Subject: Small uncrewed survey boat

Hello,

We inspect dams, quays and reservoirs, and build and repair our own field equipment. We need an autonomous catamaran survey boat for lakes and harbours, fresh and salt. We would make about 30 a year in our workshop and mend them from stock. It should be a middle-priced tool: cost matters, but a lost day on site matters more.

One technician brings it in a van and puts it together with hand tools. No piece may be longer than 2 m or heavier than 20 kg. Assembled, it must stay within 2.1 m by 1.15 m and 60 kg, without payload. It must float off a slipway in 300 mm of water with its 15 kg payload on deck.

It surveys at 3 knots for 4 hours and should reach 4 knots to get home. We want 156 N of thrust in all, from 240 W at the propellers and a 12 V supply. It must turn on the spot between survey lines. If control is lost, or someone presses a stop on board, the drives must stop.

Our imaging sonar (70 x 104 x 48 mm, lead at the back) and our echo sounder both have four M4 threads on a 44 mm square. Both must sit in the water, but not touch the ground before the hulls do. A camera, a satellite antenna and a radio link good for 1 km also go on board.

Things go wrong at the water's edge. The lowest point of a drive must take a knock of 400 N from ahead without bending anything. The boat must stay afloat with any one compartment holed. Electronics, hulls and plugs are to be IP67.

Regards,
Field equipment manager

The designer's answer:

**What the water and the slipway ask**

Laden, the boat weighs about 65 kg, so each hull carries 32.5 kg. Three load cases matter: the 400 N knock, the 15 kg payload, and the boat set down on one bow and the opposite stern. In the last, each support takes 319 N about 800 mm from the middle. With a hull of about 17 kg, pack, drive and plugs included, one end of a crossbeam is pushed up with (319 - 167)/2 + 319 x 800/770 = 407 N, say 410.

I make the hull tops 1,752 long and 224 wide. The shell's waterplane is about 0.24 m², so 32.5 litres sink it 135 mm, and the rounded bilges bring that to about 145. The hull is 230 deep.

The hulls stand 780 apart. The width limit would allow about 925, but the beams pay for it. They are 30 x 30 x 2 tube in 6063-T6, with a section modulus of 1,865 mm³. At the end of the deck lug, 148 from the middle, the 410 N gives 410 x (390 - 148) = 99 N m, or 53 MPa. Further in, at the deck bolts, it grows to 132 N m and about 70 MPa on the tube's underside, some 20 mm from the lug's weld. TIG welding softens the metal up to 30 mm away, so that spot would yield: the beams need a 3 mm wall, which brings it to 52 MPa. At the wider spacing that spot would see 63 MPa even so, too near the 65 or so at which this alloy yields beside a weld.

**Pushing and steering without a hole in the hull**

A shaft through each stern would need a seal under water, and rudders alone cannot turn a boat on the spot. I hang one electric outboard behind each hull and steer by difference in thrust: 78 N ahead and 78 N astern, 780 apart, turn the boat with up to 61 N m.

Each propeller must give 78 N from 120 W. A 120 mm propeller in a nozzle, round the same 66 mm hub, needs 123 W even without losses. At 180 mm the ideal figure is 73 W, which leaves room for real blades. I estimate 0.96 N m at 1,120 rpm, plus 0.05 for the wet thrust washer. A motor of 140 rpm per volt gives 0.068 N m per ampere, so it carries 15 A of its rated 17 and needs no gearbox.

The thruster runs flooded. Stator and magnet ring are each sealed by themselves, so there is no shaft seal. Two water-lubricated plastic bushes carry an 8 mm shaft. Thrust ahead goes through a 14 mm washer at 78/104 = 0.75 MPa. Nozzle, stator base, fairing and propellers are printed in PA12: 60 nozzles a year do not pay for a mould, and printing gives twisted blades and closed ducts freely. The rotor bell and shaft are turned in 316.

**The strut and the knock**

The knock lands 222 mm below the strut's weld. A 6061 tube of 25 x 4 has a modulus of 1,206 mm³, so 89 N m gives 74 MPa, against about 95 in the weld's soft zone. A 2 mm wall would see 115 and bend. At the lower collar the stress is 111 MPa, in metal that keeps its full temper, about 240. The front pair of nozzle screws pulls on its inserts with about 750 N each.

A leg that kicks up would forgive more, but it adds a hinge and a catch to each drive and must still hold against reverse thrust. I keep the strut rigid and let it slide 80 mm up through two pinch collars. A dog-point screw in each collar runs in a keyway, which keeps the thrust straight and stops the travel at both ends. A pin on each stern refuses the wrong drive.

**Hulls that stay up**

At 60 hulls a year an injection mould this long is out of reach, and laminating by hand takes a mould day per hull. I form shell and top from ASA sheet, with walls of 4 mm. Forming the shell over a plug keeps the keel thick; with only 1.2 degrees of draft, that plug must collapse to come out. The top's lip laps the shell's rim, and gap-filling methacrylate holds and seals it.

Two bulkheads shut off about 10 litres at each end, with foam behind them. Foam along both sides, the battery itself and the hull's own walls bring a hull with a flooded middle to an estimated 35 litres, against the 32.5 it needs. Nothing pierces the hull under water; the one port, a vented drain, lies 40 above the laden waterline.

The battery, 300 x 100, goes in through an opening of 324 x 112. A quarter-turn latch draws the lid onto a sponge seal: 918 mm of ring, 4 wide, at 0.05 MPa is about 180 N.

**Frame, deck and sensors**

Each beam is one tube with two bends, which saves two mitred welds. Its feet are 10 thick: plain bending alone puts 29 MPa into them beside the leg, and at 5 thick it would put 116. Star knobs hold feet, drives and arch, in blind threads wherever they enter a hull.

The deck is 4 mm 5052 plate, cut by laser, with a 20 mm square tube under each long edge. Over 690 mm between bolts, 150 N would bend the plate alone by 8 mm; the two rails keep it near 1. Two poles hang from the beams' lugs. The sonar's underside ends 22 mm above the keels and the sounder's 28. An arch aft lifts camera, antennas and compass clear of the case and the power leads. Frame parts are welded, then powder coated; the struts are anodised because they slide.

**Power and plugs**

Each hull holds a 12.8 V, 40 Ah pack, 1,024 Wh in all. Keeping a fifth back leaves 819 Wh, or 205 W for 4 hours. The case takes 43 W, so each drive may draw 81 W; I estimate 48 W at the shaft at 3 knots.

Fuses, relay and motor controller sit on an aluminium sled that comes out through the hatch still plugged in. The computer and converters go in a bought IP67 case on rubber mounts, and every lead that enters it from outside ends in a plug. Motor and link sockets on the hull do not mate with each other's plugs. The stop button and an arming transistor lie in series with both relay coils, so the drives lose power while the computer runs on.

**Putting it together**

Trays, bulkheads and electrics go into the open shell, then the finished top is glued on. The deck is bolted to its beams and stays so for transport. On site the hulls take eight knobs, the drives four and the arch two. The poles need a 5 mm key. Four screws free a propeller astern with the motor in place.

**Check against the brief**

- Size: met, 1,852 x 1,005 of 2,100 x 1,150, from bow to propeller tail and over the lips.
- Mass: met by my parts sum, about 50 kg of 60. The longest piece is 1,752 of 2,000, and a hull with its pack is about 14 kg of 20; all but hulls and drives weighs 16.
- One technician with hand tools: knobs, plugs, a 5 mm key and fresh cable ties do it, but setting the frame on two loose hulls alone is to be tested.
- 300 mm of water: not shown. With the drives raised it draws 235 laden and level; the trim by the stern, payload aft included, must be worked out against the 65 left. With them down it is 315, so they must be raised first, with a key on the pinch screws.
- Payload: met for the deck, with about 16 MPa in its rails, against 65 beside a weld.
- Thrust, power and 4 hours at 3 knots: to be tested. At full thrust each pack gives about 12 A, or 154 W, for some 118 W at the shaft. By that ratio 81 W drawn leave 62 at the shaft; the 48 for 3 knots must be reckoned again with the poles' drag.
- 4 knots: missed with the sensor poles in the water; I expect it only with them off. Both poles and their heads need streamlined printed fairings that leave the sounding faces free. How wide each beam spreads, what holds the fairings and where the sonar's lead passes through them have still to be worked out, and a run at full power must show whether the boat then reaches 4 knots.
- Turning on the spot, stop on lost control or at the button, 1 km of radio: to be tested.
- Sensors, camera and antenna aboard: met. Both head flanges take four M4 on a 44 mm square, the arch the rest.
- Hulls touch the ground before the sensors: to be tested. The sonar has 22 mm in hand. Poles 20 mm longer would leave it 2, and the formed hulls, the welded frame and its sag under load can use that up; the first laden boat on a flat floor, drives off, must show how much they take. Without payload each hull floats 7.5/0.24 = 31 mm higher, and the sonar's top still lies 145 - 31 - 22 - 48 = 44 mm under water.
- Knock: the strut holds, but the printed nozzle, the bracket and the formed hull top under it are unproven, so to be tested. A real grounding at 3 knots brings 77 J and will bend a strut; I accept that for a simple leg.
- One compartment holed: to be tested, since the margin is only 2.5 litres a hull, and heel puts over half the weight on the holed one. That share is to be calculated first, and side foam added if it passes 35 kg.
- IP67: to be tested, the hatch seal first. The hatch frame's strength and the sounder's supply also need proving.
- Salt water: to be tested. Powder coat fails first on sharp cut edges, so those of the frame's and the stern brackets' plates are rounded to 1 mm before welding, which costs some bench time. Round holes stay square for what seats there. They, the open ends of the deck's rails and the edges of the pinch collars, which are not rounded either, remain the coat's weak spots.
- 30 a year: not shown. Only the hulls and the bent tubes need forming tools, but bench hours and the stock of spares are still to be planned.
- Cost: not costed; parts and hours must be priced before release.

The model does not have two changes yet: its beams still have 2 mm walls, and its sensor poles and their heads still lack fairings.

design.py (build123d, millimetres) builds the pieces and their assembly, and ends with product, the parts list, where each made piece names the folder of its shop programs. Its other words: bodies: what moves as one, the first standing still; joins: how the copies of a body hold; joints: a tree, each at 0 in the pose drawn; stops: copies that meet at the end of a range; cables: drawn only; order: each copy with the way it comes from, and how far; show: about six seconds of the product at work; carries: the load of its use; yearly: how many are made in a year; spec: the ratings, loads, sizes and flows of such a product; drives: what moves each axis; tools: tool points with their payload; balances: it walks, flies, swims or balances. Part 1 of 4:

FILE: design.py
"""Portable electric survey catamaran. x forward, y to port; of each pair, copy 1 is the starboard one."""

import functools
import math

from build123d import *


# Hulls, about the middle of the hull top
HULL_Y, HULL_Z = 390, 400
HALF_BEAM, SIDE_R, TIP_R, STEM_R = 112, 3822, 13, 8
DEPTH, BILGE_R = 230, 50
DRAFT = 1.2  # the stems stand nearly upright, so the shell is formed over a plug that collapses
WALL, TOP_T = 4, 4
# The top lies on the shell's routed rim, middle on middle. Its lip stands 3 clear of the sides and 10 of each stem, and gap-filling methacrylate in this lap
# holds and seals it. With the shell 0.5% large and the top 0.5% small, 1 is still left all round.
LAP_GAP = 3
OVERHANG = TOP_T + LAP_GAP
LIP_H, LIP_R, BOND_LINE = 14, 4.7, 0.1
FLOOR_Z, RIM_Z = WALL - DEPTH, -TOP_T - BOND_LINE
# Nothing pierces a hull under water. Its one port lies amidships, 40 above the laden waterline: it vents the hull, and drains it when it is laid on that side.
PORT_D, DRAIN_Z = 12, -40  # M12 x 1.5
PORT_HOLE = PORT_D + 0.2
DRAIN_D, DRAIN_FLANGE_D, DRAIN_FLANGE_T = 18, 36, 3  # the socket is bonded in from inside
DRAIN_HOLE = DRAIN_D + 0.25
# Watertight bulkheads shut off 10 litres at each end. With its middle flooded a hull still displaces 35 litres; its share of the laden boat is 32.5 kg.
BULKHEAD_X, BULKHEAD_T, WAY_Z, BREATHER_Y = 355, 5, -46, 40  # 12.5 clear of the foot's backing
BULKHEAD_GAP, TONGUE_H, NOTCH_PLAY = 1, 4, 0.2  # two tongues set each bulkhead in notches of the rim, under the top's lip
FOAM_L, FOAM_W, FOAM_H, FOAM_TAPER, FOAM_Z = 360, 144, 120, 9, -125  # in case an end is holed
SIDE_FOAM_X, SIDE_FOAM_Y, SIDE_FOAM = -75, 71, (410, 30, 170)  # under the top, to both sides of the pack
BACKING_T, BACKING_W, BACKING_L, BACKING_THREAD = 20, 25, 90, 13  # tapped blind, so that no knob lets water in
STERN_KNOBS = (-840, -786)
STERN_BACKING = ((-847, 4.3), (-770, 20))  # x and half width of its ends
STERN_BACKING_T, STERN_THREAD = 15, 9
KEY_X, KEY_Y, KEY_D, KEY_L, KEY_DEPTH = -777, 12, 4, 16, 8  # a pin stands outboard on each stern, so that a drive fits its own hull only
KEY_SEAT_D = KEY_D - 0.05

# Sockets: square flange, MIL-DTL-5015 shell size 16, four M3. Insert 16-10 (motor) and insert 16-9 (link) do not mate with each other.
MOTOR_SOCKET_X, LINK_SOCKET_X = -631, -125
SOCKET_W, SOCKET_T, SOCKET_PITCH, SOCKET_HOLE, PLUG_L = 32.5, 3, 24.61, 23, 78
SOCKET_BARREL, SOCKET_TAIL, COUPLING_D = 22.2, 18, 25.4  # the coupling thread is 1-20 UNEF
PLINTH_W, PLINTH_H = 40, 8
NUT_PLATE_W, NUT_PLATE_T = 36, 3
SOCKET_GASKET_W, SOCKET_GASKET_T, SQUEEZE = 34, 1, 0.8  # flat rubber is drawn down to 80%

# Hatch
HATCH_X, HATCH_L, HATCH_W, HATCH_R = 159, 372, 172, 8
OPENING_L, OPENING_W, OPENING_R = 324, 112, 8
RIM_T, LID_T, LID_EDGE_R, PANEL_H, PANEL_INSET = 6, 7, 3, 2, 20
GROOVE_FROM, GROOVE_W, GROOVE_DEPTH, HATCH_GASKET_W, HATCH_GASKET_T = 2, 15, 3.6, 4, 5  # the sponge presses with 180 N, of which the latch takes 105
HINGE_Y, HINGE_Z, HINGE_PIN_D, HINGE_PIN_L = 82, RIM_T + LID_T / 2, 3, 24
LUG_L, LUG_W, LID_PLAY = 12, 10, 0.4
TAB_L, TAB_Y, HEEL_Y, LID_SWING = 30, 97, 88, 180  # the lid folds flat onto the tab
LATCH_Y, LATCH_D, LATCH_HUB_D, LATCH_SINK = -43, 12, 34, 2
WING_L, WING_W, WING_H, WING_HUB_H, WING_BORE_H, WING_PIN_Z = 70, 10, 14, 3, 11, 19.5
LATCH_GROOVE_D, LATCH_GROOVE_W, LATCH_RING_Z = 9.7, 2, 9.5
MOUTH_H, MOUTH_ANGLE, MOUTH_EDGE_R = 1.5, 20, 0.5  # the lid's bore has a lead-in for the O-ring to ISO 3601-2
CAM_D, CAM_REACH, CAM_T, RAMP_H, RAMP_W, CAM_BEVEL, CAM_PIN_Z, PIN_SEAT_D = 22, 26, 8, 2.6, 14, 6, -1, 2.95
CAM_PIN_L, CAM_PIN_HOLE, CAM_PIN_DROP, CAM_PLAY = 20, 3.4, 0.15, 0.2
LID_RIB_L, LID_RIB_W, LID_RIB_H = 304, 10, 40  # two ribs spread the latch's pull along the gasket
LID_RIB_Y = (LATCH_Y + (CAM_D + LID_RIB_W) / 2 + CAM_PLAY, 44)  # the first stops the cam both ways

# Tray, pack and hull electrics
BEARER_L, BEARER_W, BEARER_H, BEARER_PITCH, INSERT_HOLE = 64, 30, 18, 40, 5
PACK_X, PACK_L, PACK_W, PACK_H = HATCH_X + 6, 300, 100, 130
TRAY_T, TRAY_W, TRAY_H, TRAY_FROM, TRAY_TO = 2, 110, 25, -320, 345
TRAY_Z = FLOOR_Z + BEARER_H
PACK_STOP_L, PACK_STOP_W, PACK_STOP_HOLE = 22, 64, 11
FLARE_Z, FLARE_L, FLARE_W, FLARE_ANGLE = TRAY_H + 4, 36, 24, 30  # a tongue between the screws leads the pack in from anywhere in the opening
PACK_STOP_X = (PACK_X - PACK_L / 2 - 1, PACK_X + PACK_L / 2 + 1)
BEARER_X = (TRAY_FROM + BEARER_W / 2, PACK_STOP_X[0] - PACK_STOP_HOLE, PACK_STOP_X[1] + PACK_STOP_HOLE)
SLED_FROM, SLED_W, SLED_T = -292, 96, 4  # it carries the electrics; two screws under the hatch free it, and it slides forward and lifts out
CLIP_H, CLIP_LIP = 8, 7
STRAP_X, PACK_PLUG_X = 80, -128
BOARD_T, STANDOFF_H, CLINCH_D = 1.6, 10, 4.2
POWER_X, POWER_L, POWER_W, POWER_HOLES = -86, 120, 80, (110, 70)
POWER_PLUGS = {"pack": (48, 12), "drive": (-48, 12), "link": (10, -31), "throttle": (-30, -31)}
ESC_X, ESC_SIZE = -236, (70, 50, 24)
P_CLIP_X, P_CLIP_Y = -235, -30.5  # it holds the link lead on the sled, so that no pull reaches the header
P_CLIP_W, P_CLIP_T, P_CLIP_BEND, P_CLIP_HOLE, P_CLIP_REACH, P_CLIP_END = 10, 1.2, 1, 4.4, 11, 16
ESC_JACKS = {"supply": (0, 14, 12), "throttle": (0, -14, 12), "motor": (180, 0, 13)}  # side, place along it, height
EAR_L, EAR_T, EAR_HOLE = 10, 2.5, 5.5  # the fixing ears of bought boxes

# Frame
TUBE, TUBE_WALL, TUBE_R = 30, 2, 3
BEAM_X, DECK_Z, LEG_Y, LEG_ANGLE, BEAM_BEND = 385, 572, 316, 60, 100
PLATE_T, FOOT_W, FOOT_FROM, FOOT_TO, KNOB_PITCH = 5, 48, 293, 438, 60
FOOT_T, FOOT_VENT = 10, 10  # 50 MPa beside the weld with the boat borne on one bow and the other stern
BEAM_RISE = DECK_Z - TUBE / 2 - HULL_Z - FOOT_T
BEAM_SHOULDER = LEG_Y - BEAM_RISE / math.tan(math.radians(LEG_ANGLE))
WELD_ROOM = 5
EDGE_R = 1  # on the cut edges of coated plates, where powder runs thin
DECK_L, DECK_W, DECK_T, RAIL = 2 * (BEAM_X - WELD_ROOM) - TUBE, 340, 4, 20
DECK_LUG_L, DECK_LUG_W, DECK_BOLT_X, DECK_BOLT_Y = 296, 50, 345, 68
SLOT_L, SLOT_W, SLOT_ANGLE, SLOT_Y, SLOT_FROM, SLOT_PITCH, SLOT_COUNT = 90, 8, 55, 52, -235, 26, 12
PLUG_WAY, NUT_WAY, CLINCH_WAY = 18, 20, 12  # holes that pass a moulded M12 plug, an M6 nut and the body of a clinch nut
TIE_X, TIE_SLOT_L, TIE_SLOT_W = (-30, 40), 10, 5
POLE_FOOT_Z, POLE_FLANGE, HEAD_FLANGE, HEAD_PITCH = 245, (40, 92, 8), 60, 44  # the sonar ends 22 above the keels, the sounder 28
POLE_SCREW_Y, POLE_TIE_Z = 35, (320, 470)
POLE_D, POLE_WALL = 25, 2
POLE_TOP_Z = DECK_Z - DECK_T - PLATE_T - POLE_FLANGE[2]
VENT_HOLE, CABLE_HOLE, SONAR_WAY_Z, GROMMET_RIM, GROMMET_LIP, GROMMET_BARB, RELIEF_H = 6, 12, 515, 2, 1.5, 0.7, 16

# Arch, about the middle of its feet's upper faces
ARCH_X, ARCH_Z, ARCH_BASE, ARCH_SHOULDER, ARCH_RISE, ARCH_BEND = -301, DECK_Z + PLATE_T, 137, 102, 483, 60
ARCH_LEAN = math.degrees(math.atan2(ARCH_BASE - ARCH_SHOULDER, ARCH_RISE))
ARCH_FOOT_Y, ARCH_FOOT_W, ARCH_FOOT_FROM, ARCH_FOOT_TO, ARCH_BOLT_X = 131, 54, -DECK_L / 2, -52, -68
ARCH_SPACER_H, ARCH_SLOT_W = 5.5, 10.6  # the bolts stay on the deck, and the slotted feet slide under their washers
BRACE_Y, BRACE_RISE = 124, 182
BAR_Z = ARCH_Z + ARCH_RISE + TUBE / 2
BAR_L, BAR_W, BAR_T, BAR_BOLT_Y, AERIAL_Y = 430, 46, 8, 30, 195
SLEEVE_D, SLEEVE_HOLE = 10, 10.2  # they keep the bolts from crushing the arch
ARCH_HOLES = [(0, y) for y in (-BAR_BOLT_Y, 0, BAR_BOLT_Y)]
GNSS_Y, GNSS_R, GNSS_H, GNSS_PITCH = -160, 28, 15, 28
COMPASS_R, COMPASS_H, COMPASS_LEAD_D = 20, 14, 4  # under the GNSS antenna, 600 from the power parts
SADDLE_Y, SADDLE_L, SADDLE_W, SADDLE_H, SADDLE_EAR, SADDLE_PITCH, LEAD_D = -204, 40, 20, 13, 5, 28, 6
QUARTER_D, N_D = 6.35, 15.875  # camera screw, 1/4-20 UNC; N connector, 5/8-24 UNEF
CAMERA_D, CAMERA_L, CAMERA_H, CAMERA_TILT, CAMERA_BACK = 68, 190, 66, 8, 18
AERIAL_H, AERIAL_DROP, RADIO_L = 530, 72, 152
AERIAL_D = 20  # M20 x 1.5, whose nut passes over the N connector
TIE_Z = (100, 240, 390)

# Stern bracket and strut, about the strut's axis
# The strut is rigid and is rated for a knock of 400 N on the nozzle's lip: it yields at 510 N in the soft zone of its weld, and at 850 N at the lower collar.
STRUT_X, STRUT_D, STRUT_TOP, KNOCK = -901, 25, 426, 400
STRUT_WALL, STRUT_FLANGE_T = 4, 10
COLLAR_R, COLLAR_H, COLLAR_Z, COLLAR_TONGUE = 17, 16, (-20, -60), 31
COLLAR_EAR, COLLAR_EAR_W, COLLAR_SLIT, PINCH_X, COLLAR_BORE = 28, 20, 2, -21, STRUT_D + 0.3
STERN_ROOM_X, STERN_ROOM_R = 35, 15  # a hollow in each collar keeps 5 clear of the hull top's tip
BRACKET_T, BRACKET_TAPER, BRACKET_FROM, BRACKET_L, CHEEK_AFT, CHEEK_FORE = 3, 8.5, 19, 115, 62, 8
# With the pinch screws eased the drive slides up for shallows. A dog-point screw in the side of each collar runs in the strut's keyway: they keep the thrust straight, and stop it at both ends.
DOG_D, DOG_L, DOG_SCREW_L, DOG_BOSS = 3.5, 2.5, 10, 20
LIFT, KEYWAY_W, KEYWAY_DEPTH = 80, 4, 2
DOG_Z = [HULL_Z + z + COLLAR_H / 2 for z in COLLAR_Z]
CAP_D, CAP_SOCKET, CAP_TOP = 31, 16, 10
GLAND_D, GLAND_H, GLAND_HOLE = 16, 23, 16.2  # M16 x 1.5

# Thruster: z forward along the shaft from the strut's axis, x up
# By blade elements 78 N takes 0.96 N m at 1120 rpm (113 W), 4 knots 0.89 N m at 1280 rpm (118 W) and 3 knots 48 W; the wet thrust washer adds 0.05 N m.
PROP_R, PROP_PITCH, PROP_Z, BLADES, HUB_FRONT = 90, 140, -28, 3, -8.5
BLADE_ROWS = ((26, 32, 7), (48, 30, 5), (70, 26, 3.6), (92, 20, 2.4))  # radius, chord, thickness
NOZZLE_R, THROAT_R, NOZZLE_FRONT, THROAT_BACK, NOZZLE_BACK = PROP_R + 15, PROP_R + 1.5, 20, -44, -62
PAD_H, PAD_W, PAD_FRONT, PAD_BACK, PAD_SCREW_Y, PAD_SCREW_Z = NOZZLE_R + 6, 54, 17, -48, 20, (9, -40)
PAD_INSERT_D, PAD_INSERT_L = 6, 10
MOTOR_LEAD_D, LEAD_WAY = 8, 8.6  # the lead crosses the intake inside a hollow fifth arm, the fairing
FAIRING_T, FAIRING_CHORD, FAIRING_Z, SPIGOT_D, FAIRING_HEAD = 13, 21, -1, 11.6, (27, 21, 8)
GRIP_D, GRIP_H, GRIP_SEAT = 16, 5, 4.2  # the strut's flange squeezes a rubber bush into the fairing's head, where it closes on the lead as in a gland
POD_R, POD_WALL, TAIL_L, NOSE_L = 33, 3, 16, 40
BASE_BACK, BASE_FRONT, WEB_BACK, WEB_FRONT, NOSE_SCREW_Y, NOSE_SEAT = -7, 11, 5, 9, 24, 17
ARM_Z, ARM_CHORD, ARM_T, ARM_TIP_W, ARM_TIP_R, ARM_SCREW_R, PRINT_PLAY = 1, 14, 7, 10, NOZZLE_R - 6, NOZZLE_R - 3, 0.2
SHAFT_D, BUSH_D, BUSH_L, BUSH_PRESS, STATOR_BORE, STEM_END = 8, 10, 10, 0.04, 17, -46
STATOR_D, STATOR_FRONT, STATOR_L, RING_D, RING_BORE, RING_FRONT = 50, -12, 30, 60, 56, -10
BELL_FRONT, BELL_SPIGOT, BELL_BACK, BELL_BOSS_D, BELL_BOSS_END, BELL_SCREW_R = -48, -53, -56, 16, -60, 18
SHAFT_HEAD_D, SHAFT_HEAD_H, SHAFT_END, SHAFT_SEAT_D, SHAFT_RUN_D, KNURL_L = 11, 2, 23, 8.04, 7.9, 4
SHAFT_COLLAR_Z, SHAFT_COLLAR_D, SHAFT_COLLAR_H, SHAFT_GROOVE_D, SHAFT_GROOVE_W = 11.5, 18, 8, 6.5, 4.15  # 0.5 of end float
STRUT_FOOT = NOZZLE_R + PAD_H
TUBE_FOOT = STRUT_FOOT + STRUT_FLANGE_T

# Case, about the middle of its underside
CASE_X, MOUNT_D, MOUNT_H = 262, 25, 20
MOUNT_PITCH = (2 * (DECK_BOLT_X - CASE_X), 2 * ARCH_FOOT_Y)
CASE_L, CASE_W, CASE_R, CASE_WALL, CASE_SEAM, CASE_H, CASE_RIM = 238, 312, 22, 4, 108, 152, 8
CASE_LATCH_Y, CASE_LATCH_W, RIB_T = 98, 38, 4
CASE_PIN_X, CASE_PIN_L, CASE_PIN_Z = CASE_L / 2 + 12.5, 70, (113, 124)  # hinge, latch
CASE_SWING, CASE_LATCH_SWING = 110, 40.4
SIDE_L, SIDE_H, SIDE_T, SIDE_Z, WINDOW_L, WINDOW_H = 188, 68, 2, 52, 160, 42
SIDE_GASKET_T, SIDE_GAP = 3, 2  # sponge, drawn down by a third
SIDE_SCREWS = [(x, z) for x in (-87, 0, 87) for z in (-27.5, 27.5)]
SWITCH_X, STOP_X, CASE_SOCKET_X = -28, 8, 50
SIDE_Y = CASE_W / 2 + SIDE_GAP + SIDE_T
LID_SCREWS, PADLOCK_D = [(x, 128) for x in (-54, 54)], 5
AFT_SOCKETS = {"gnss": (-96, 28), "camera": (-52, 28), "sonar": (-20, 28), "sounder": (113, 28), "compass": (-48, 56)}  # y and z on the aft wall
M12_FACE, M12_TAIL, M12_PLUG_D, M12_PLUG_L, COAX_PLUG_L = 4, 15, 15, 44, 40  # IEC 61076-2-101 and N sockets, in holes of 16.2

# Inside the case
CHASSIS_L, CHASSIS_W, CHASSIS_T, CHASSIS_R = 212, 284, 4, 14
CHASSIS_Z = CASE_WALL + CHASSIS_T
POST_H, POSTS = 60, [(-92, -76), (-92, 76), (92, -98), (92, 98)]
SHELF_L, SHELF_W, SHELF_T, SHELF_SLOT_X, SHELF_SLOT = 204, 216, 3, -6, (170, 16)
SHELF_Z = CHASSIS_Z + POST_H
PC_AT, PC_SIZE = (50, 0, 90), (150, 96, 42)
PC_JACKS = {"supply": (90, -12, 28), "network": (90, 50, 14), "sounder": (0, 8, 20), "control": (90, -34, 28), "gnss": (180, -30, 16), "spare": (0, 34, 28)}
NETWORK_AT, NETWORK_SIZE = (-52, 44, 0), (72, 44, 28)
NETWORK_JACKS = {"sonar": (270, -26, 20), "camera": (270, -9, 20), "radio": (270, 9, 14), "pc": (270, 26, 14), "supply": (90, -10, 16)}
RECEIVER_AT, RECEIVER_SIZE = (-52, -94, 0), (44, 38, 28)
RECEIVER_JACKS = {"antenna": (270, 0, 20), "supply": (0, 10, 20), "pc": (0, -10, 16)}
CONVERTERS_AT, CONVERTER_SIZE, CONVERTER_JACKS = [(-54, y, 0) for y in (-46, 0, 46)], (48, 40, 22), {"in": (0, -10, 11), "out": (0, 10, 11)}
BACKUP_AT, BACKUP_SIZE, BACKUP_JACKS = (48, 94, 0), (40, 24, 18), {"out": (270, 0, 11)}
CONTROL_X, CONTROL_L, CONTROL_W, CONTROL_HOLES = 52, 84, 130, (74, 120)
CONTROL_PLUGS = {"starboard": (18, -56), "port": (18, 56), "switch": (-20, -56), "stop": (-4, -56), "5 V": (-33, -24), "12 V": (-33, 0), "24 V": (-33, 24), "pc": (-33, 44), "backup": (-20, 56), "compass": (-33, -44)}

LEAD_IN = 0.3
CLEAR = {3: 3.4, 4: 4.5, 5: 5.5, 6: 6.6, 8: 9}
PITCH = {3: 0.5, 4: 0.7, 5: 0.8, 6: 1, 8: 1.25}
UP, DOWN = (Align.CENTER, Align.CENTER, Align.MIN), (Align.CENTER, Align.CENTER, Align.MAX)
SIDES = (-1, 1)


def tan(degrees):
    return math.tan(math.radians(degrees))


def corners(length, width):
    return [(i * length / 2, j * width / 2) for i in SIDES for j in SIDES]


def turned(*profile):
    """A body of revolution about Z from (radius, z) points."""
    with BuildPart() as body:
        with BuildSketch(Plane.XZ):
            Polygon(*profile, align=None)
        revolve(axis=Axis.Z)
    return body.part


def plate(length, width, thickness, radius, *holes, middle=(0, 0)):
    """A rounded plate on z = 0; each entry of holes is a diameter and its places."""
    with BuildPart() as blank:
        with BuildSketch():
            with Locations(middle):
                RectangleRounded(length, width, radius)
            for diameter, places in holes:
                with Locations(*places):
                    Circle(diameter / 2, mode=Mode.SUBTRACT)
        extrude(amount=thickness)
    return blank.part


def channel(length, width, height, thickness, plane):
    """A folded channel, bend radius one thickness. The outside of its web lies on the plane's x axis, its legs rise along y."""
    with BuildPart() as folded:
        with BuildSketch(plane):
            with Locations((0, height)):
                RectangleRounded(width, 2 * height, 2 * thickness)
                RectangleRounded(width - 2 * thickness, 2 * (height - thickness), thickness, mode=Mode.SUBTRACT)
            Rectangle(width, 2 * height, mode=Mode.INTERSECT)
        extrude(amount=length / 2, both=True)
    return folded.part


# Hull

def half_width(x, z, skin):
    """Half the hull's width on its straight side, skin inside the top's outline."""
    return math.sqrt((SIDE_R - skin + z * tan(DRAFT)) ** 2 - x * x) - (SIDE_R - HALF_BEAM)


@functools.cache
def hull_body(wall):
    """The hull's skin, or the room wall inside it: two revolved sides that meet in rounded stems."""
    radius, keel, above = SIDE_R - OVERHANG - STEM_R, STEM_R - DEPTH, 20
    with BuildPart() as side:
        with BuildSketch(Plane.XZ) as profile:
            Polygon((0, keel), (radius + keel * tan(DRAFT), keel), (radius + above * tan(DRAFT), above), (0, above), align=None)
            fillet(profile.vertices().group_by(Axis.Y)[0].sort_by(Axis.X)[-1], BILGE_R - STEM_R)
        revolve(axis=Axis.Z, revolution_arc=180)
    with BuildPart() as body:
        with Locations((0, HALF_BEAM - SIDE_R)):
            add(side.part)
        with Locations((0, SIDE_R - HALF_BEAM)):
            add(side.part, rotation=(0, 0, 180), mode=Mode.INTERSECT)
        offset(amount=STEM_R - wall, kind=Kind.ARC, openings=None, mode=Mode.REPLACE)
    return body.part


def drain_plane():
    return Plane((0, half_width(0, DRAIN_Z, OVERHANG), DRAIN_Z), x_dir=(1, 0, 0), z_dir=(0, 1, -tan(DRAFT)))


NOTCH_X, NOTCH_W, NOTCH_Z = BULKHEAD_X + BULKHEAD_T / 2, BULKHEAD_T + 2 * NOTCH_PLAY, -TOP_T - TONGUE_H - 0.5


def make_hull_shell():
    with BuildPart() as shell:
        add(hull_body(0))
        add(hull_body(WALL), mode=Mode.SUBTRACT)
        split(bisect_by=Plane.XY.offset(RIM_Z), keep=Keep.BOTTOM)
        with Locations(*[(side * NOTCH_X, 0, NOTCH_Z) for side in SIDES]):
            Box(NOTCH_W, 2 * HALF_BEAM, LIP_H, align=UP, mode=Mode.SUBTRACT)
        with Locations(drain_plane()):
            Cylinder(DRAIN_HOLE / 2, 4 * WALL, mode=Mode.SUBTRACT)
    return shell.part


def sheer_line(inset, z):
    """The top's outline at height z, opened by the draft of its lip."""
    grow = -z * tan(DRAFT) - inset
    radius, tip, centre = SIDE_R + grow, TIP_R + grow, SIDE_R - HALF_BEAM
    run, share = math.sqrt((radius - tip) ** 2 - centre**2), radius / (radius - tip)
    x, y = run * share, centre * (share - 1)
    with BuildSketch(Plane.XY.offset(z)) as outline:
        with BuildLine():
            for way in SIDES:
                ThreePointArc((-x, way * y), (0, way * (radius - centre)), (x, way * y))
                ThreePointArc((way * x, -y), (way * (run + tip), 0), (way * x, y))
        make_face()
    return outline.sketch


@functools.cache
def top_body(wall, low):
    with BuildPart() as body:
        loft([sheer_line(wall, low), sheer_line(wall, -wall)], ruled=True)
        fillet(body.edges().group_by(Axis.Z)[-1], LIP_R - wall)
    return body.part


def socket_holes(x, diameter=CLEAR[3]):
    return [(SOCKET_HOLE, [(x, 0)]), (diameter, [(x + u, v) for u, v in corners(SOCKET_PITCH, SOCKET_PITCH)])]


KEY_SEATS = [(KEY_X, side * KEY_Y) for side in SIDES]  # the inboard one is filled with adhesive
TOP_HOLES = [(CLEAR[8], corners(2 * BEAM_X, KNOB_PITCH)), (CLEAR[6], [(x, 0) for x in STERN_KNOBS]), (KEY_D + 0.2, KEY_SEATS), *socket_holes(MOTOR_SOCKET_X), *socket_holes(LINK_SOCKET_X)]


def make_hull_top():
    with BuildPart() as top:
        add(top_body(0, -LIP_H))
        add(top_body(TOP_T, -2 * LIP_H), mode=Mode.SUBTRACT)
        with BuildSketch():
            with Locations((HATCH_X, 0)):
                RectangleRounded(OPENING_L, OPENING_W, OPENING_R)
            for diameter, places in TOP_HOLES:
                with Locations(*places):
                    Circle(diameter / 2)
        extrude(amount=-TOP_T - 1, mode=Mode.SUBTRACT)
    return top.part


def bulkhead_plate(*holes):
    """It stands plumb on the floor with its tongues in the rim's notches, clear of the sides; a fillet of adhesive on both faces fills the gap and seals it."""
    head, foot = (round(half_width(BULKHEAD_X + BULKHEAD_T, z, OVERHANG + WALL) - BULKHEAD_GAP, 1) for z in (-TOP_T, FLOOR_Z))
    with BuildPart() as bulkhead:
        with BuildSketch() as outline:
            Polygon((-foot, FLOOR_Z), (foot, FLOOR_Z), (head, -TOP_T), (-head, -TOP_T), align=None)
            fillet(outline.vertices().group_by(Axis.Y)[0], BILGE_R - WALL)
            with Locations((0, -TOP_T)):
                Rectangle(2 * (head + BULKHEAD_GAP + WALL), TONGUE_H, align=(Align.CENTER, Align.MAX))
            for diameter, y in holes:
                with Locations((y, WAY_Z)):
                    Circle(diameter / 2, mode=Mode.SUBTRACT)
        extrude(amount=BULKHEAD_T)
    return bulkhead.part


def make_bulkhead():
    return bulkhead_plate((PORT_HOLE, BREATHER_Y), (GLAND_HOLE, 0))


def make_bow_bulkhead():
    return bulkhead_plate((PORT_HOLE, BREATHER_Y))


def make_side_foam():
    with BuildPart() as slab:
        Box(*SIDE_FOAM, align=DOWN)
    return slab.part


def make_buoyancy_block():
    end = FOAM_W / 2 - FOAM_L * tan(FOAM_TAPER)
    with BuildPart() as block:
        with BuildSketch():
            Polygon((0, -FOAM_W / 2), (FOAM_L, -end), (FOAM_L, end), (0, FOAM_W / 2), align=None)
        extrude(amount=FOAM_H / 2, both=True)
    return block.part


def tap_drill(d, depth):
    """The drill for a blind thread of that depth, and how deep its point goes."""
    core = round(d - PITCH[d], 1)
    return core, depth + 2 * PITCH[d] + 0.3 * core


def blind_thread(d, depth):
    core, point = tap_drill(d, depth)
    return turned((0, 0), (d / 2, 0), (d / 2, -depth), (core / 2, -depth), (core / 2, 0.3 * core - point), (0, -point))


FOOT_THREADS, STERN_THREADS = [(0, side * KNOB_PITCH / 2) for side in SIDES], [(x, 0) for x in STERN_KNOBS]


def make_foot_backing():
    with BuildPart() as backing:
        Box(BACKING_W, BACKING_L, BACKING_T, align=DOWN)
        with Locations(*FOOT_THREADS):
            add(blind_thread(8, BACKING_THREAD), mode=Mode.SUBTRACT)
    return backing.part


def make_stern_backing():
    (aft, narrow), (fore, wide) = STERN_BACKING
    with BuildPart() as backing:
        with BuildSketch() as outline:
            Polygon((aft, -narrow), (fore, -wide), (fore, wide), (aft, narrow), align=None)
            fillet(outline.vertices(), 3)
        extrude(amount=STERN_BACKING_T)
        with Locations(*[(x, y, STERN_BACKING_T) for x, y in STERN_THREADS]):
            add(blind_thread(6, STERN_THREAD), mode=Mode.SUBTRACT)
        with Locations(*[(x, y, STERN_BACKING_T) for x, y in KEY_SEATS]):
            add(turned((0, 0), (KEY_SEAT_D / 2, 0), (KEY_SEAT_D / 2, -KEY_DEPTH), (0, -KEY_DEPTH - 0.3 * KEY_SEAT_D)), mode=Mode.SUBTRACT)
    return backing.part


def make_nut_plate():
    return plate(NUT_PLATE_W, NUT_PLATE_W, NUT_PLATE_T, 4, *socket_holes(0, 3))


def make_socket_plinth():
    return plate(PLINTH_W, PLINTH_W, PLINTH_H, 4, *socket_holes(0))


def make_socket_gasket():
    return plate(SOCKET_GASKET_W, SOCKET_GASKET_W, SOCKET_GASKET_T, 4, *socket_holes(0))


def make_tray_bearer():
    with BuildPart() as bearer:
        Box(BEARER_W, BEARER_L, BEARER_H, align=UP)
        with Locations(*[(0, side * BEARER_PITCH / 2) for side in SIDES]):
            Cylinder(INSERT_HOLE / 2, BEARER_H, align=UP, mode=Mode.SUBTRACT)
    return bearer.part


def ears(at, size):
    """Where the two screws of a bought box stand; at is x, y and its turn."""
    reach, turn = size[0] / 2 + EAR_HOLE, math.radians(at[2])
    return [(round(at[0] + way * reach * math.cos(turn), 3), round(at[1] + way * reach * math.sin(turn), 3)) for way in SIDES]


TRAY_SCREWS = [(x, side * BEARER_PITCH / 2) for x in BEARER_X for side in SIDES]
POWER_POSTS = [(POWER_X + x, y) for x, y in corners(*POWER_HOLES)]
ESC_SCREWS = ears((ESC_X, 0, 0), ESC_SIZE)
P_CLIP_SCREWS = [(P_CLIP_X, P_CLIP_Y - P_CLIP_REACH)]


def make_tray():
    with BuildPart() as tray:
        add(channel(TRAY_TO - TRAY_FROM, TRAY_W, TRAY_H, TRAY_T, Plane.YZ.offset((TRAY_FROM + TRAY_TO) / 2)))
        with Locations(*TRAY_SCREWS):
            Cylinder(CLEAR[4] / 2, TRAY_T, align=UP, mode=Mode.SUBTRACT)
    return tray.part


def make_sled():
    holes = (CLEAR[4], TRAY_SCREWS[2:4]), (CLINCH_D, POWER_POSTS), (3, ESC_SCREWS), (4, P_CLIP_SCREWS)
    return plate(PACK_STOP_X[0] - SLED_FROM, SLED_W, SLED_T, 8, *holes, middle=((PACK_STOP_X[0] + SLED_FROM) / 2, 0))


def make_sled_clip():
    back, slot = SLED_FROM - 1, SLED_T + PRINT_PLAY
    with BuildPart() as clip:
        with BuildSketch(Plane.XZ):
            Polygon((TRAY_FROM, 0), (back, 0), (back, slot), (SLED_FROM + CLIP_LIP - 3, slot), (SLED_FROM + CLIP_LIP, slot + 1.5), (SLED_FROM + CLIP_LIP, CLIP_H), (TRAY_FROM, CLIP_H), align=None)
        extrude(amount=BEARER_L / 2, both=True)
        with Locations(*TRAY_SCREWS[:2]):
            Cylinder(CLEAR[4] / 2, CLIP_H, align=UP, mode=Mode.SUBTRACT)
    return clip.part


def make_pack_stop():
    with BuildPart() as stop:
        with Locations((PACK_STOP_L, 0)):
            add(channel(PACK_STOP_W, 2 * PACK_STOP_L, TRAY_H, TRAY_T, Plane.XZ))
        split(bisect_by=Plane.YZ.offset(PACK_STOP_L), keep=Keep.BOTTOM)
        with BuildLine(Plane.XZ) as tongue:
            rise = Line((TRAY_T / 2, TRAY_H), (TRAY_T / 2, FLARE_Z))
            bend = JernArc(rise @ 1, rise % 1, 1.5 * TRAY_T, -FLARE_ANGLE)
            Line(bend @ 1, bend @ 1 + (bend % 1) * FLARE_L)
        with BuildSketch(Plane.XY.offset(TRAY_H)):
            Rectangle(TRAY_T, FLARE_W, align=(Align.MIN, Align.CENTER))
        sweep(path=tongue.wire())
        with Locations(*[(PACK_STOP_HOLE, side * BEARER_PITCH / 2) for side in SIDES]):
            Cylinder(CLEAR[4] / 2, TRAY_T, align=UP, mode=Mode.SUBTRACT)
    return stop.part


def make_power_board():
    return plate(POWER_L, POWER_W, BOARD_T, 3, (3.2, corners(*POWER_HOLES)))


# Hatch

def round_opening(grow):
    return RectangleRounded(OPENING_L + 2 * grow, OPENING_W + 2 * grow, OPENING_R + grow, mode=Mode.PRIVATE)


def hinge_holes(diameter, depth):
    with BuildPart() as holes:
        with Locations(*[(side * HATCH_L / 2, HINGE_Y, HINGE_Z) for side in SIDES]):
            Cylinder(diameter / 2, 2 * depth, rotation=(0, 90, 0))
    return holes.part


def heel_room():
    rebate = HATCH_W / 2 - LUG_W
    with BuildSketch() as room:
        with Locations((0, (rebate + HEEL_Y) / 2)):
            RectangleRounded(HATCH_L - 2 * LUG_L, HEEL_Y - rebate, 2.2)
    return room.sketch


def make_hatch_frame():
    edge = HATCH_W / 2
    with BuildPart() as frame:
        with BuildSketch() as outline:
            Rectangle(HATCH_L, HATCH_W)
            fillet(outline.vertices().group_by(Axis.Y)[0], HATCH_R)
            with Locations((0, edge)):
                RectangleRounded(TAB_L, 2 * (TAB_Y - edge), 3)
            fillet([v for v in outline.vertices() if abs(v.X) < TAB_L and v.Y == edge], 4.5)
            add(round_opening(0), mode=Mode.SUBTRACT)
        extrude(amount=RIM_T)
        with BuildSketch(Plane.XY.offset(RIM_T)):  # gasket groove, and room for the lid's heel
            add(round_opening(GROOVE_FROM + GROOVE_W))
            add(round_opening(GROOVE_FROM), mode=Mode.SUBTRACT)
            add(heel_room())
        extrude(amount=-GROOVE_DEPTH, mode=Mode.SUBTRACT)
        with BuildSketch(Plane.XY.offset(RIM_T)):  # hinge lugs
            with Locations(*[(side * (HATCH_L - LUG_L) / 2, edge - LUG_W / 2) for side in SIDES]):
                Rectangle(LUG_L, LUG_W)
        extrude(amount=LID_T)
        add(hinge_holes(PIN_SEAT_D, LUG_L), mode=Mode.SUBTRACT)
    return frame.part


HINGE_DEPTH = LUG_L + HINGE_PIN_L + 2  # the pins are punched inward to take the lid off
LATCH_SEAT = RIM_T + LID_T + PANEL_H - LATCH_SINK
MOUTH_R = LATCH_D / 2 + MOUTH_H * tan(MOUTH_ANGLE)


def make_hatch_lid():
    notch_x, notch_y = HATCH_L / 2 - LUG_L - LID_PLAY, HATCH_W / 2 - LUG_W - 4
    top = RIM_T + LID_T + PANEL_H
    with BuildPart() as lid:
        with BuildSketch(Plane.XY.offset(RIM_T)) as outline:
            Rectangle(HATCH_L, HATCH_W)
            fillet(outline.vertices().group_by(Axis.Y)[0], HATCH_R)
            with Locations(*[(side * (notch_x + LUG_L), notch_y + LUG_L) for side in SIDES]):
                RectangleRounded(2 * LUG_L, 2 * LUG_L, 3.5, mode=Mode.SUBTRACT)
        extrude(amount=LID_T)
        fillet(lid.edges().group_by(Axis.Z)[-1], LID_EDGE_R)
        with BuildSketch(Plane.XY.offset(RIM_T + LID_T)):
            RectangleRounded(HATCH_L - 2 * PANEL_INSET, HATCH_W - 2 * PANEL_INSET, HATCH_R)
        extrude(amount=PANEL_H)
        chamfer(lid.edges().group_by(Axis.Z)[-1], PANEL_H / 2)
        with Locations((0, LATCH_Y, top)):
            CounterBoreHole(LATCH_D / 2, LATCH_HUB_D / 2 + 0.5, LATCH_SINK)
        with Locations((0, LATCH_Y, LATCH_SEAT)):  # lead-in for the O-ring, both edges rounded
            CounterSinkHole(LATCH_D / 2, MOUTH_R, counter_sink_angle=2 * MOUTH_ANGLE)
        mouth = lid.faces().filter_by(GeomType.CONE).sort_by_distance((0, LATCH_Y, LATCH_SEAT))[0]
        fillet(mouth.edges().filter_by(GeomType.CIRCLE), MOUTH_EDGE_R)
        add(hinge_holes(HINGE_PIN_D + 0.2, HINGE_DEPTH), mode=Mode.SUBTRACT)
    return lid.part


def make_lid_rib():
    with BuildPart() as rib:
        Box(LID_RIB_L, LID_RIB_W, LID_RIB_H, align=DOWN)
    return rib.part


def make_hatch_gasket():
    with BuildPart() as gasket:
        with BuildSketch():
            add(round_opening(GROOVE_FROM + (GROOVE_W + HATCH_GASKET_W) / 2))
            add(round_opening(GROOVE_FROM + (GROOVE_W - HATCH_GASKET_W) / 2), mode=Mode.SUBTRACT)
        extrude(amount=HATCH_GASKET_T)
    return gasket.part


LATCH_TOP, LATCH_END = LATCH_SEAT + WING_BORE_H - 0.5, -TOP_T - CAM_T + 1
LATCH_R = LATCH_D / 2 - 0.05


def make_latch_spindle():
    low, high = LATCH_RING_Z - LATCH_GROOVE_W / 2, LATCH_RING_Z + LATCH_GROOVE_W / 2
    with BuildPart() as spindle:
        add(turned((0, LATCH_END), (LATCH_R - 0.5, LATCH_END), (LATCH_R, LATCH_END + 0.5), (LATCH_R, low), (LATCH_GROOVE_D / 2, low), (LATCH_GROOVE_D / 2, high), (LATCH_R, high), (LATCH_R, LATCH_TOP), (0, LATCH_TOP)))
        with Locations((0, 0, CAM_PIN_Z), (0, 0, WING_PIN_Z)):
            Cylinder(PIN_SEAT_D / 2, 2 * LATCH_D, rotation=(0, 90, 0), mode=Mode.SUBTRACT)
    return spindle.part


def make_latch_wing():
    with BuildPart() as wing:
        with BuildSketch(Plane.XY.offset(LATCH_SEAT + WING_HUB_H)) as grip:
            SlotOverall(WING_L, WING_W)
            Circle(CAM_D / 2)
            fillet([v for v in grip.vertices() if abs(v.X) < CAM_D / 2 and abs(v.Y) > 1], 8)
        extrude(amount=WING_H - WING_HUB_H)
        fillet(wing.edges().group_by(Axis.Z)[-1], 2)
        with Locations((0, 0, LATCH_SEAT)):
            Cylinder(LATCH_HUB_D / 2, WING_HUB_H, align=UP)
            Cylinder(LATCH_D / 2 + 0.1, WING_BORE_H, align=UP, mode=Mode.SUBTRACT)
        with Locations((0, 0, WING_PIN_Z + CAM_PIN_DROP)):
            Cylinder(CAM_PIN_HOLE / 2, 2 * WING_L, rotation=(0, 90, 0), mode=Mode.SUBTRACT)
    return wing.part


def make_latch_cam():
    flank = CAM_D / 2
    with BuildPart() as cam:
        with BuildSketch(Plane.XY.offset(-TOP_T)):
            Circle(CAM_REACH)
            Rectangle(CAM_D, CAM_REACH + 1, align=(Align.CENTER, Align.MAX), mode=Mode.INTERSECT)
            Circle(flank)
            Rectangle(flank, flank, align=(Align.MAX, Align.MIN))  # this heel meets the rib when locked
        extrude(amount=-CAM_T)
        with BuildSketch(Plane.XZ):  # the ramp that draws the lid down
            Polygon((-flank, -TOP_T - RAMP_H), (RAMP_W - flank, -TOP_T), (-flank, -TOP_T), align=None)
        extrude(amount=CAM_REACH, both=True, mode=Mode.SUBTRACT)
        add(turned((CAM_REACH - CAM_BEVEL, -TOP_T), (CAM_REACH + CAM_BEVEL, -TOP_T - 2 * RAMP_H), (CAM_REACH + CAM_BEVEL, -TOP_T)), mode=Mode.SUBTRACT)  # its rim is bevelled, so that it does not dig in
        with Locations((0, 0, -TOP_T - CAM_T)):
            Cylinder(flank - 0.5, TOP_T + CAM_T + RIM_T, align=UP)
        Cylinder(LATCH_D / 2 + 0.1, 4 * CAM_D, mode=Mode.SUBTRACT)
        with Locations((0, 0, CAM_PIN_Z - CAM_PIN_DROP)):  # the pin's play lies on its unloaded side
            Cylinder(CAM_PIN_HOLE / 2, 2 * CAM_D, rotation=(0, 90, 0), mode=Mode.SUBTRACT)
    return cam.part


# Frame

def eased(blank):
    """A coated plate with its cut edges rounded; round holes stay square for what seats there."""
    with BuildPart() as rounded:
        add(blank)
        fillet([edge for face in rounded.faces().filter_by(Axis.Z) for edge in face.edges() if not edge.is_closed], EDGE_R)
    return rounded.part


def tube_section(size):
    with BuildSketch() as section:
        RectangleRounded(size, size, TUBE_R)
        RectangleRounded(size - 2 * TUBE_WALL, size - 2 * TUBE_WALL, TUBE_R - TUBE_WALL, mode=Mode.SUBTRACT)
    return section.sketch


def hoop(base, shoulder, rise, radius):
    """A square tube with two bends, whose ends are cut level on z = 0."""
    below = base + TUBE * (base - shoulder) / rise
    with BuildPart() as bent:
        with BuildLine(Plane.YZ) as path:
            FilletPolyline((-below, -TUBE), (-shoulder, rise), (shoulder, rise), (below, -TUBE), radius=radius)
        sweep(Plane((0, -below, -TUBE), x_dir=(1, 0, 0), z_dir=(0, base - shoulder, rise)) * tube_section(TUBE), path.wire())
        split(bisect_by=Plane.XY, keep=Keep.TOP)
    return bent.part


def square_tube(size, length):
    with BuildPart() as tube:
        extrude(tube_section(size), amount=length)
    return tube.part


def round_tube(diameter, wall, length):
    with BuildPart() as tube:
        with BuildSketch():
            Circle(diameter / 2)
            Circle(diameter / 2 - wall, mode=Mode.SUBTRACT)
        extrude(amount=length)
    return tube.part


def make_crossbeam():
    return hoop(LEG_Y, BEAM_SHOULDER, BEAM_RISE, BEAM_BEND)


FOOT_KNOBS = [(0, HULL_Y + side * KNOB_PITCH / 2) for side in SIDES]


def make_foot():
    return eased(plate(FOOT_W, FOOT_TO - FOOT_FROM, FOOT_T, 6, (CLEAR[8], FOOT_KNOBS), (FOOT_VENT, [(0, LEG_Y)]), middle=(0, (FOOT_FROM + FOOT_TO) / 2)))


CLINCH_HOLE = 8.7
LUG_NUTS = [(DECK_BOLT_X, side * POLE_SCREW_Y) for side in SIDES]


def make_deck_lug():
    bolts, nuts = ([(DECK_BOLT_X, side * y) for side in SIDES] for y in (DECK_BOLT_Y, ARCH_FOOT_Y))
    return eased(plate(DECK_LUG_W, DECK_LUG_L, PLATE_T, 3, (CLEAR[6], bolts), (NUT_WAY, nuts), (CLINCH_HOLE, LUG_NUTS), (PLUG_WAY + 4, [(DECK_BOLT_X, 0)]), middle=(BEAM_X - (TUBE + DECK_LUG_W) / 2, 0)))


DECK_BOLTS = corners(2 * DECK_BOLT_X, 2 * DECK_BOLT_Y)  # locked in the deck's threads, they stand as studs for the beams' lock nuts
POLE_SCREWS = corners(2 * DECK_BOLT_X, 2 * POLE_SCREW_Y)
ARCH_KNOBS = [(-DECK_BOLT_X, side * ARCH_FOOT_Y) for side in SIDES]
ARCH_BOLTS = [(ARCH_BOLT_X, side * ARCH_FOOT_Y) for side in SIDES]
MOUNTS = [(CASE_X + x, y) for x, y in corners(*MOUNT_PITCH)]
TIE_SLOT_Y = RAIL + TIE_SLOT_W / 2 - DECK_W / 2


def make_deck_plate():
    with BuildPart() as deck:
        add(plate(DECK_L, DECK_W, DECK_T, 3, (6, DECK_BOLTS), (CLEAR[6], ARCH_BOLTS + MOUNTS), (CLINCH_HOLE, ARCH_KNOBS), (CLINCH_WAY, POLE_SCREWS), (PLUG_WAY, [(-DECK_BOLT_X, 0)])))
        with BuildSketch():
            for side in SIDES:  # drain slots
                with Locations(*[(SLOT_FROM + k * SLOT_PITCH, side * SLOT_Y) for k in range(SLOT_COUNT)]):
                    SlotOverall(SLOT_L, SLOT_W, rotation=-side * SLOT_ANGLE)
            with Locations(*[(x, TIE_SLOT_Y) for x in TIE_X]):
                SlotOverall(TIE_SLOT_L, TIE_SLOT_W)
        extrude(amount=DECK_T, mode=Mode.SUBTRACT)
    return eased(deck.part)


def make_side_rail():
    return square_tube(RAIL, DECK_L)


def make_arch():
    with BuildPart() as arch:
        add(hoop(ARCH_BASE, ARCH_SHOULDER, ARCH_RISE, ARCH_BEND))
        with Locations(*[(x, y, ARCH_RISE) for x, y in ARCH_HOLES]):
            Cylinder(CLEAR[6] / 2, TUBE, align=UP, mode=Mode.SUBTRACT)
            Cylinder(SLEEVE_HOLE / 2, TUBE, align=DOWN, mode=Mode.SUBTRACT)
    return arch.part


def make_arch_foot():
    vents = [(ARCH_X, 0), (ARCH_X + TUBE / 2 + BRACE_RISE, 0)]
    with BuildPart() as foot:
        add(plate(ARCH_FOOT_TO - ARCH_FOOT_FROM, ARCH_FOOT_W, PLATE_T, 6, (CLEAR[6], [(-DECK_BOLT_X, 0)]), (VENT_HOLE, vents), middle=((ARCH_FOOT_FROM + ARCH_FOOT_TO) / 2, 0)))
        with BuildSketch():
            SlotCenterPoint((ARCH_FOOT_TO, 0), (ARCH_BOLT_X, 0), ARCH_SLOT_W)
        extrude(amount=PLATE_T, mode=Mode.SUBTRACT)
        fillet([edge for edge in foot.edges().filter_by(Axis.Z).group_by(Axis.X)[-1] if abs(edge.center().Y) < ARCH_SLOT_W], 3)
    return eased(foot.part)


BRACE_L = BRACE_RISE * math.sqrt(2)


def make_arch_brace():
    with BuildPart() as brace:
        extrude(tube_section(TUBE), amount=BRACE_L / 2 + TUBE, both=True)
        for way in SIDES:
            split(bisect_by=Plane((0, 0, way * BRACE_L / 2), z_dir=(-1, 0, way)), keep=Keep.BOTTOM)
    return brace.part


GNSS_SCREWS, SADDLE_SCREWS = ([(side * pitch / 2, y) for side in SIDES] for pitch, y in ((GNSS_PITCH, GNSS_Y), (SADDLE_PITCH, SADDLE_Y)))


def make_top_bar():
    return eased(plate(BAR_W, BAR_L, BAR_T, 4, (CLEAR[6], ARCH_HOLES), (AERIAL_D + 0.2, [(0, AERIAL_Y)]), (CLEAR[4], GNSS_SCREWS), (3, SADDLE_SCREWS)))


def make_lead_saddle():
    grip = LEAD_D - 0.2
    with BuildPart() as saddle:
        with BuildSketch(Plane.XZ.offset(-SADDLE_Y)) as section:
            Rectangle(SADDLE_L, SADDLE_EAR, align=(Align.CENTER, Align.MIN))
            Rectangle(SADDLE_PITCH - 9, SADDLE_H, align=(Align.CENTER, Align.MIN))
            fillet(section.vertices().group_by(Axis.Y)[-1], 5)
            SlotOverall(2 * grip, LEAD_D, rotation=90, mode=Mode.SUBTRACT)
        extrude(amount=SADDLE_W / 2, both=True)
        with Locations(*SADDLE_SCREWS):
            Cylinder(CLEAR[3] / 2, SADDLE_EAR, align=UP, mode=Mode.SUBTRACT)
    return saddle.part


def make_sonar_pole():
    return square_tube(TUBE, POLE_TOP_Z - POLE_FOOT_Z)


def make_sounder_pole():
    return round_tube(POLE_D, POLE_WALL, POLE_TOP_Z - POLE_FOOT_Z)


def make_pole_flange():
    return eased(plate(*POLE_FLANGE, 6, (CLEAR[6], [(0, side * POLE_SCREW_Y) for side in SIDES]), (PLUG_WAY, [(0, 0)])))


def make_head_flange():
    return eased(plate(HEAD_FLANGE, HEAD_FLANGE, PLATE_T, 8, (CLEAR[4], corners(HEAD_PITCH, HEAD_PITCH)), (PLUG_WAY, [(0, 0)])))


# Stern bracket and strut

def cheek_point(along, out=0):
    """A point of the port cheek's inner face, which touches the collars' rings, seen from above."""
    turn = math.radians(BRACKET_TAPER)
    return (along * math.cos(turn) - (COLLAR_R + out) * math.sin(turn), along * math.sin(turn) + (COLLAR_R + out) * math.cos(turn))

KEY_WAY = (KEY_X - STRUT_X, -KEY_Y)  # the plate is turned over for the port drive


def make_stern_plate():
    (x0, y0), (x1, y1) = (cheek_point(along, BRACKET_T) for along in (BRACKET_FROM, BRACKET_FROM + BRACKET_L))
    with BuildPart() as top:
        with BuildSketch() as outline:
            Polygon((x0, -y0), (x1, -y1), (x1, y1), (x0, y0), align=None)
            fillet(outline.vertices(), 2)
            with Locations(*[(x - STRUT_X, 0) for x in STERN_KNOBS]):
                Circle(CLEAR[6] / 2, mode=Mode.SUBTRACT)
            with Locations(KEY_WAY):
                Circle(CLEAR[KEY_D] / 2, mode=Mode.SUBTRACT)
        extrude(amount=PLATE_T)
    return eased(top.part)


def make_stern_cheek():
    with BuildPart() as cheek:
        with BuildSketch() as outline:
            Polygon((0, 0), (0, -CHEEK_AFT), (COLLAR_H, -CHEEK_AFT), (BRACKET_L, -CHEEK_FORE), (BRACKET_L, 0), align=None)
            fillet([v for v in outline.vertices() if v.Y < 0], 2)
        extrude(amount=BRACKET_T)
        fillet(cheek.edges().filter_by(Axis.Z, reverse=True).sort_by(Axis.Y)[:-2], EDGE_R)  # all but the edge welded under the stern plate
    return cheek.part


def collar_outline():
    (x0, y0), (x1, y1) = cheek_point(0), cheek_point(COLLAR_TONGUE + 2)
    root = COLLAR_R / math.sqrt(2)
    with BuildSketch() as outline:
        Circle(COLLAR_R)
        Polygon((x0, -y0), (x1, -y1), (x1, y1), (x0, y0), align=None)
        Rectangle(COLLAR_EAR, COLLAR_EAR_W, align=(Align.MAX, Align.CENTER))
        Polygon((-root, -root), (DOG_BOSS - 2 * root, -DOG_BOSS), (2 * root - DOG_BOSS, -DOG_BOSS), (root, -root), align=None)  # the dog screw's boss
        with Locations((STERN_ROOM_X, 0)):
            Circle(STERN_ROOM_R, mode=Mode.SUBTRACT)
        fillet([v for v in outline.vertices() if -COLLAR_R < v.X < -root - 1 and abs(v.Y) > 1 or 0 < v.X < root and -DOG_BOSS + 1 < v.Y < 0], 4.5)
        fillet(outline.vertices().group_by(Axis.X)[0], 2)
    return outline.sketch


def make_strut_collar():
    with BuildPart() as collar:
        extrude(collar_outline(), amount=COLLAR_H)
        bore = COLLAR_BORE / 2
        add(turned((0, 0), (bore + LEAD_IN, 0), (bore, LEAD_IN), (bore, COLLAR_H - LEAD_IN), (bore + LEAD_IN, COLLAR_H), (0, COLLAR_H)), mode=Mode.SUBTRACT)
        Box(COLLAR_EAR, COLLAR_SLIT, COLLAR_H, align=(Align.MAX, Align.CENTER, Align.MIN), mode=Mode.SUBTRACT)
        with Locations(Plane((PINCH_X, 0, COLLAR_H / 2), z_dir=(0, -1, 0))):
            Cylinder(CLEAR[5] / 2, COLLAR_EAR_W, align=UP, mode=Mode.SUBTRACT)
            Cylinder(2.5, COLLAR_EAR_W, align=DOWN, mode=Mode.SUBTRACT)
        with Locations(Plane.XZ * Pos(0, COLLAR_H / 2)):
            Cylinder(2.5, DOG_BOSS, align=UP, mode=Mode.SUBTRACT)
    return collar.part


KEYWAY_L, KEYWAY_Z = DOG_Z[0] - DOG_Z[1] + LIFT + DOG_D, (sum(DOG_Z) - LIFT) / 2 - TUBE_FOOT


def make_strut():
    with BuildPart() as strut:
        add(round_tube(STRUT_D, STRUT_WALL, STRUT_TOP - TUBE_FOOT))
        with BuildSketch(Plane.XZ.offset(STRUT_D / 2)):  # at the side, where a knock does not stress it; the welding jig keys it square to the flange
            with Locations((0, KEYWAY_Z)):
                SlotOverall(KEYWAY_L, KEYWAY_W, rotation=90)
        extrude(amount=-KEYWAY_DEPTH, mode=Mode.SUBTRACT)
    return strut.part


PAD_SCREWS = [(z, side * PAD_SCREW_Y) for z in PAD_SCREW_Z for side in SIDES]


def make_strut_flange():
    return plate(PAD_FRONT - PAD_BACK + 4, PAD_W + 2, STRUT_FLANGE_T, 6, (CLEAR[5], PAD_SCREWS), (CABLE_HOLE, [(0, 0)]), middle=((PAD_FRONT + PAD_BACK) / 2, 0))


CAP_BORE = STRUT_D + 0.1


def make_strut_cap():
    return turned((CAP_BORE / 2 + 0.5, -CAP_SOCKET), (CAP_D / 2, -CAP_SOCKET), (CAP_D / 2, CAP_TOP - 1), (CAP_D / 2 - 1, CAP_TOP), (GLAND_D / 2, CAP_TOP), (GLAND_D / 2, 0), (CAP_BORE / 2, 0), (CAP_BORE / 2, 0.5 - CAP_SOCKET))


# Thruster

def dome(radius, length, z):
    """A streamlined cap of two arcs on z; a negative length points aft."""
    way = math.copysign(1, length)
    knee = (0.72 * radius, z + 0.7 * length)
    with BuildPart() as cap:
        with BuildSketch(Plane.XZ):
            with BuildLine():
                Polyline((0, z + length), (0, z), (radius, z))
                flank = TangentArc((radius, z), knee, tangent=(0, way))
                TangentArc(knee, (0.1 * radius, z + length), tangent=flank % 1)
                Line((0.1 * radius, z + length), (0, z + length))
            make_face()
        revolve(axis=Axis.Z)
    return cap.part


def arm_places():
    return [Rot(0, 0, 45 + 90 * k) for k in range(4)]


def fairing_body(play):
    """The fairing's streamlined blade and its head, or the room for them."""
    length, width, depth = FAIRING_HEAD
    with BuildPart() as body:
        with BuildSketch(Plane.YZ.offset(PAD_H)):
            with Locations((0, FAIRING_Z)):
                Ellipse(FAIRING_T / 2 + play, FAIRING_CHORD / 2 + play)
        extrude(amount=POD_R + PRINT_PLAY - PAD_H)
        with BuildSketch(Plane.YZ.offset(PAD_H)):
            with Locations((0, FAIRING_Z)):
                SlotOverall(length + 2 * play, width + 2 * play, rotation=90)
        extrude(amount=-depth)
    return body.part


def make_lead_fairing():
    """It slides down the lead, through the nozzle's pad, until its spigot stands in the pod."""
    with BuildPart() as fairing:
        add(fairing_body(0))
        with BuildSketch(Plane.XZ):  # its heel is cut back from the turning hub
            Polygon((POD_R, BASE_BACK), (POD_R, BASE_BACK - 6), (POD_R + 9, BASE_BACK - 6), align=None)
        extrude(amount=FAIRING_T, both=True, mode=Mode.SUBTRACT)
        with Locations(Plane.YZ):
            foot = POD_R - POD_WALL - 0.5
            add(turned((0, foot), (SPIGOT_D / 2 - 0.5, foot), (SPIGOT_D / 2, foot + 0.5), (SPIGOT_D / 2, POD_R + 1), (0, POD_R + 1)))
            Cylinder(LEAD_WAY / 2, PAD_H, align=UP, mode=Mode.SUBTRACT)
        with Locations(Plane.YZ.offset(PAD_H)):
            Cylinder(GRIP_D / 2 + 0.1, GRIP_SEAT, align=DOWN, mode=Mode.SUBTRACT)
    return fairing.part


def make_nozzle():
    lip, tail = (NOZZLE_R - 4, NOZZLE_FRONT), THROAT_R + 1.5
    with BuildPart() as pad:
        with BuildSketch(Plane.YZ.offset(PAD_H)):
            with Locations((0, (PAD_FRONT + PAD_BACK) / 2)):
                RectangleRounded(PAD_W, PAD_FRONT - PAD_BACK, 7)
        extrude(amount=-25)
        Cylinder(NOZZLE_R - 6, 200, mode=Mode.SUBTRACT)
    with BuildPart() as nozzle:
        with BuildSketch(Plane.XZ):  # an accelerating duct: bell mouth, straight throat, slight diffuser
            with BuildLine():
                Polyline((tail + 3, NOZZLE_BACK), (tail, NOZZLE_BACK), (THROAT_R, THROAT_BACK), (THROAT_R, -6))
                TangentArc((THROAT_R, -6), (lip[0] - 3, lip[1] - 1.5), tangent=(0, 1))
                ThreePointArc((lip[0] - 3, lip[1] - 1.5), lip, (NOZZLE_R - 0.5, lip[1] - 4))
                Polyline((NOZZLE_R - 0.5, lip[1] - 4), (NOZZLE_R, 10), (NOZZLE_R, -8))
                TangentArc((NOZZLE_R, -8), (tail + 3, NOZZLE_BACK), tangent=(0, -1))
            make_face()
        revolve(axis=Axis.Z)
        add(pad.part)
        for arm in arm_places():
            with Locations(arm * Pos(ARM_TIP_R, 0, ARM_Z - ARM_CHORD / 2)):
                Box(20, ARM_TIP_W + 2 * PRINT_PLAY, 40, align=(Align.MAX, Align.CENTER, Align.MIN), mode=Mode.SUBTRACT)
            with Locations(arm * Pos(ARM_SCREW_R, 0, ARM_Z) * Rot(0, 90, 0)):
                Cylinder(3.2, 10, align=UP, mode=Mode.SUBTRACT)
                Cylinder(CLEAR[3] / 2, 10, mode=Mode.SUBTRACT)
        with BuildSketch(Plane.YZ.offset(PAD_H)):
            with Locations(*[(y, z) for z, y in PAD_SCREWS]):
                Circle(PAD_INSERT_D / 2)
        extrude(amount=-PAD_INSERT_L - 2, mode=Mode.SUBTRACT)
        add(fairing_body(PRINT_PLAY), mode=Mode.SUBTRACT)
    return nozzle.part


def make_stator_base():
    stem, shell = STATOR_BORE / 2 - 0.1, POD_R - POD_WALL - 1
    with BuildPart() as arm:
        with BuildSketch(Plane.YZ.offset(shell + 1)):
            with Locations((0, ARM_Z)):
                Ellipse(ARM_T / 2, ARM_CHORD / 2 - 0.5)
        extrude(amount=ARM_TIP_R - shell - 6)
        with Locations((ARM_TIP_R - PRINT_PLAY, 0, ARM_Z)):
            Box(14, ARM_TIP_W, ARM_CHORD, align=(Align.MAX, Align.CENTER, Align.CENTER))
            Cylinder(1.2, 24, rotation=(0, 90, 0), mode=Mode.SUBTRACT)
    with BuildPart() as base:
        add(turned((BUSH_D / 2, STEM_END), (stem, STEM_END), (stem, STATOR_FRONT), (stem + 2, STATOR_FRONT), (stem + 3, WEB_BACK), (shell, WEB_BACK), (shell, BASE_BACK), (POD_R, BASE_BACK), (POD_R, WEB_FRONT), (POD_R - 2, WEB_FRONT), (POD_R - 2, BASE_FRONT), (shell, BASE_FRONT), (shell, WEB_FRONT), (BUSH_D / 2, WEB_FRONT)))
        with Locations(*arm_places()):
            add(arm.part)
        with Locations(*[(0, side * NOSE_SCREW_Y, BASE_FRONT) for side in SIDES]):
            Cylinder(5.5, 10, align=DOWN)
            Cylinder(2, 8, align=DOWN, mode=Mode.SUBTRACT)
        with BuildSketch(Plane.YZ.offset(shell - 1)):  # a keyhole: open to the rim, so that the stator slides home with its lead, and too narrow there for the fairing's spigot
            Circle(SPIGOT_D / 2 + PRINT_PLAY)
            Rectangle(LEAD_WAY, -BASE_BACK, align=(Align.CENTER, Align.MAX))
        extrude(amount=POD_R - shell + 1, mode=Mode.SUBTRACT)
    return base.part
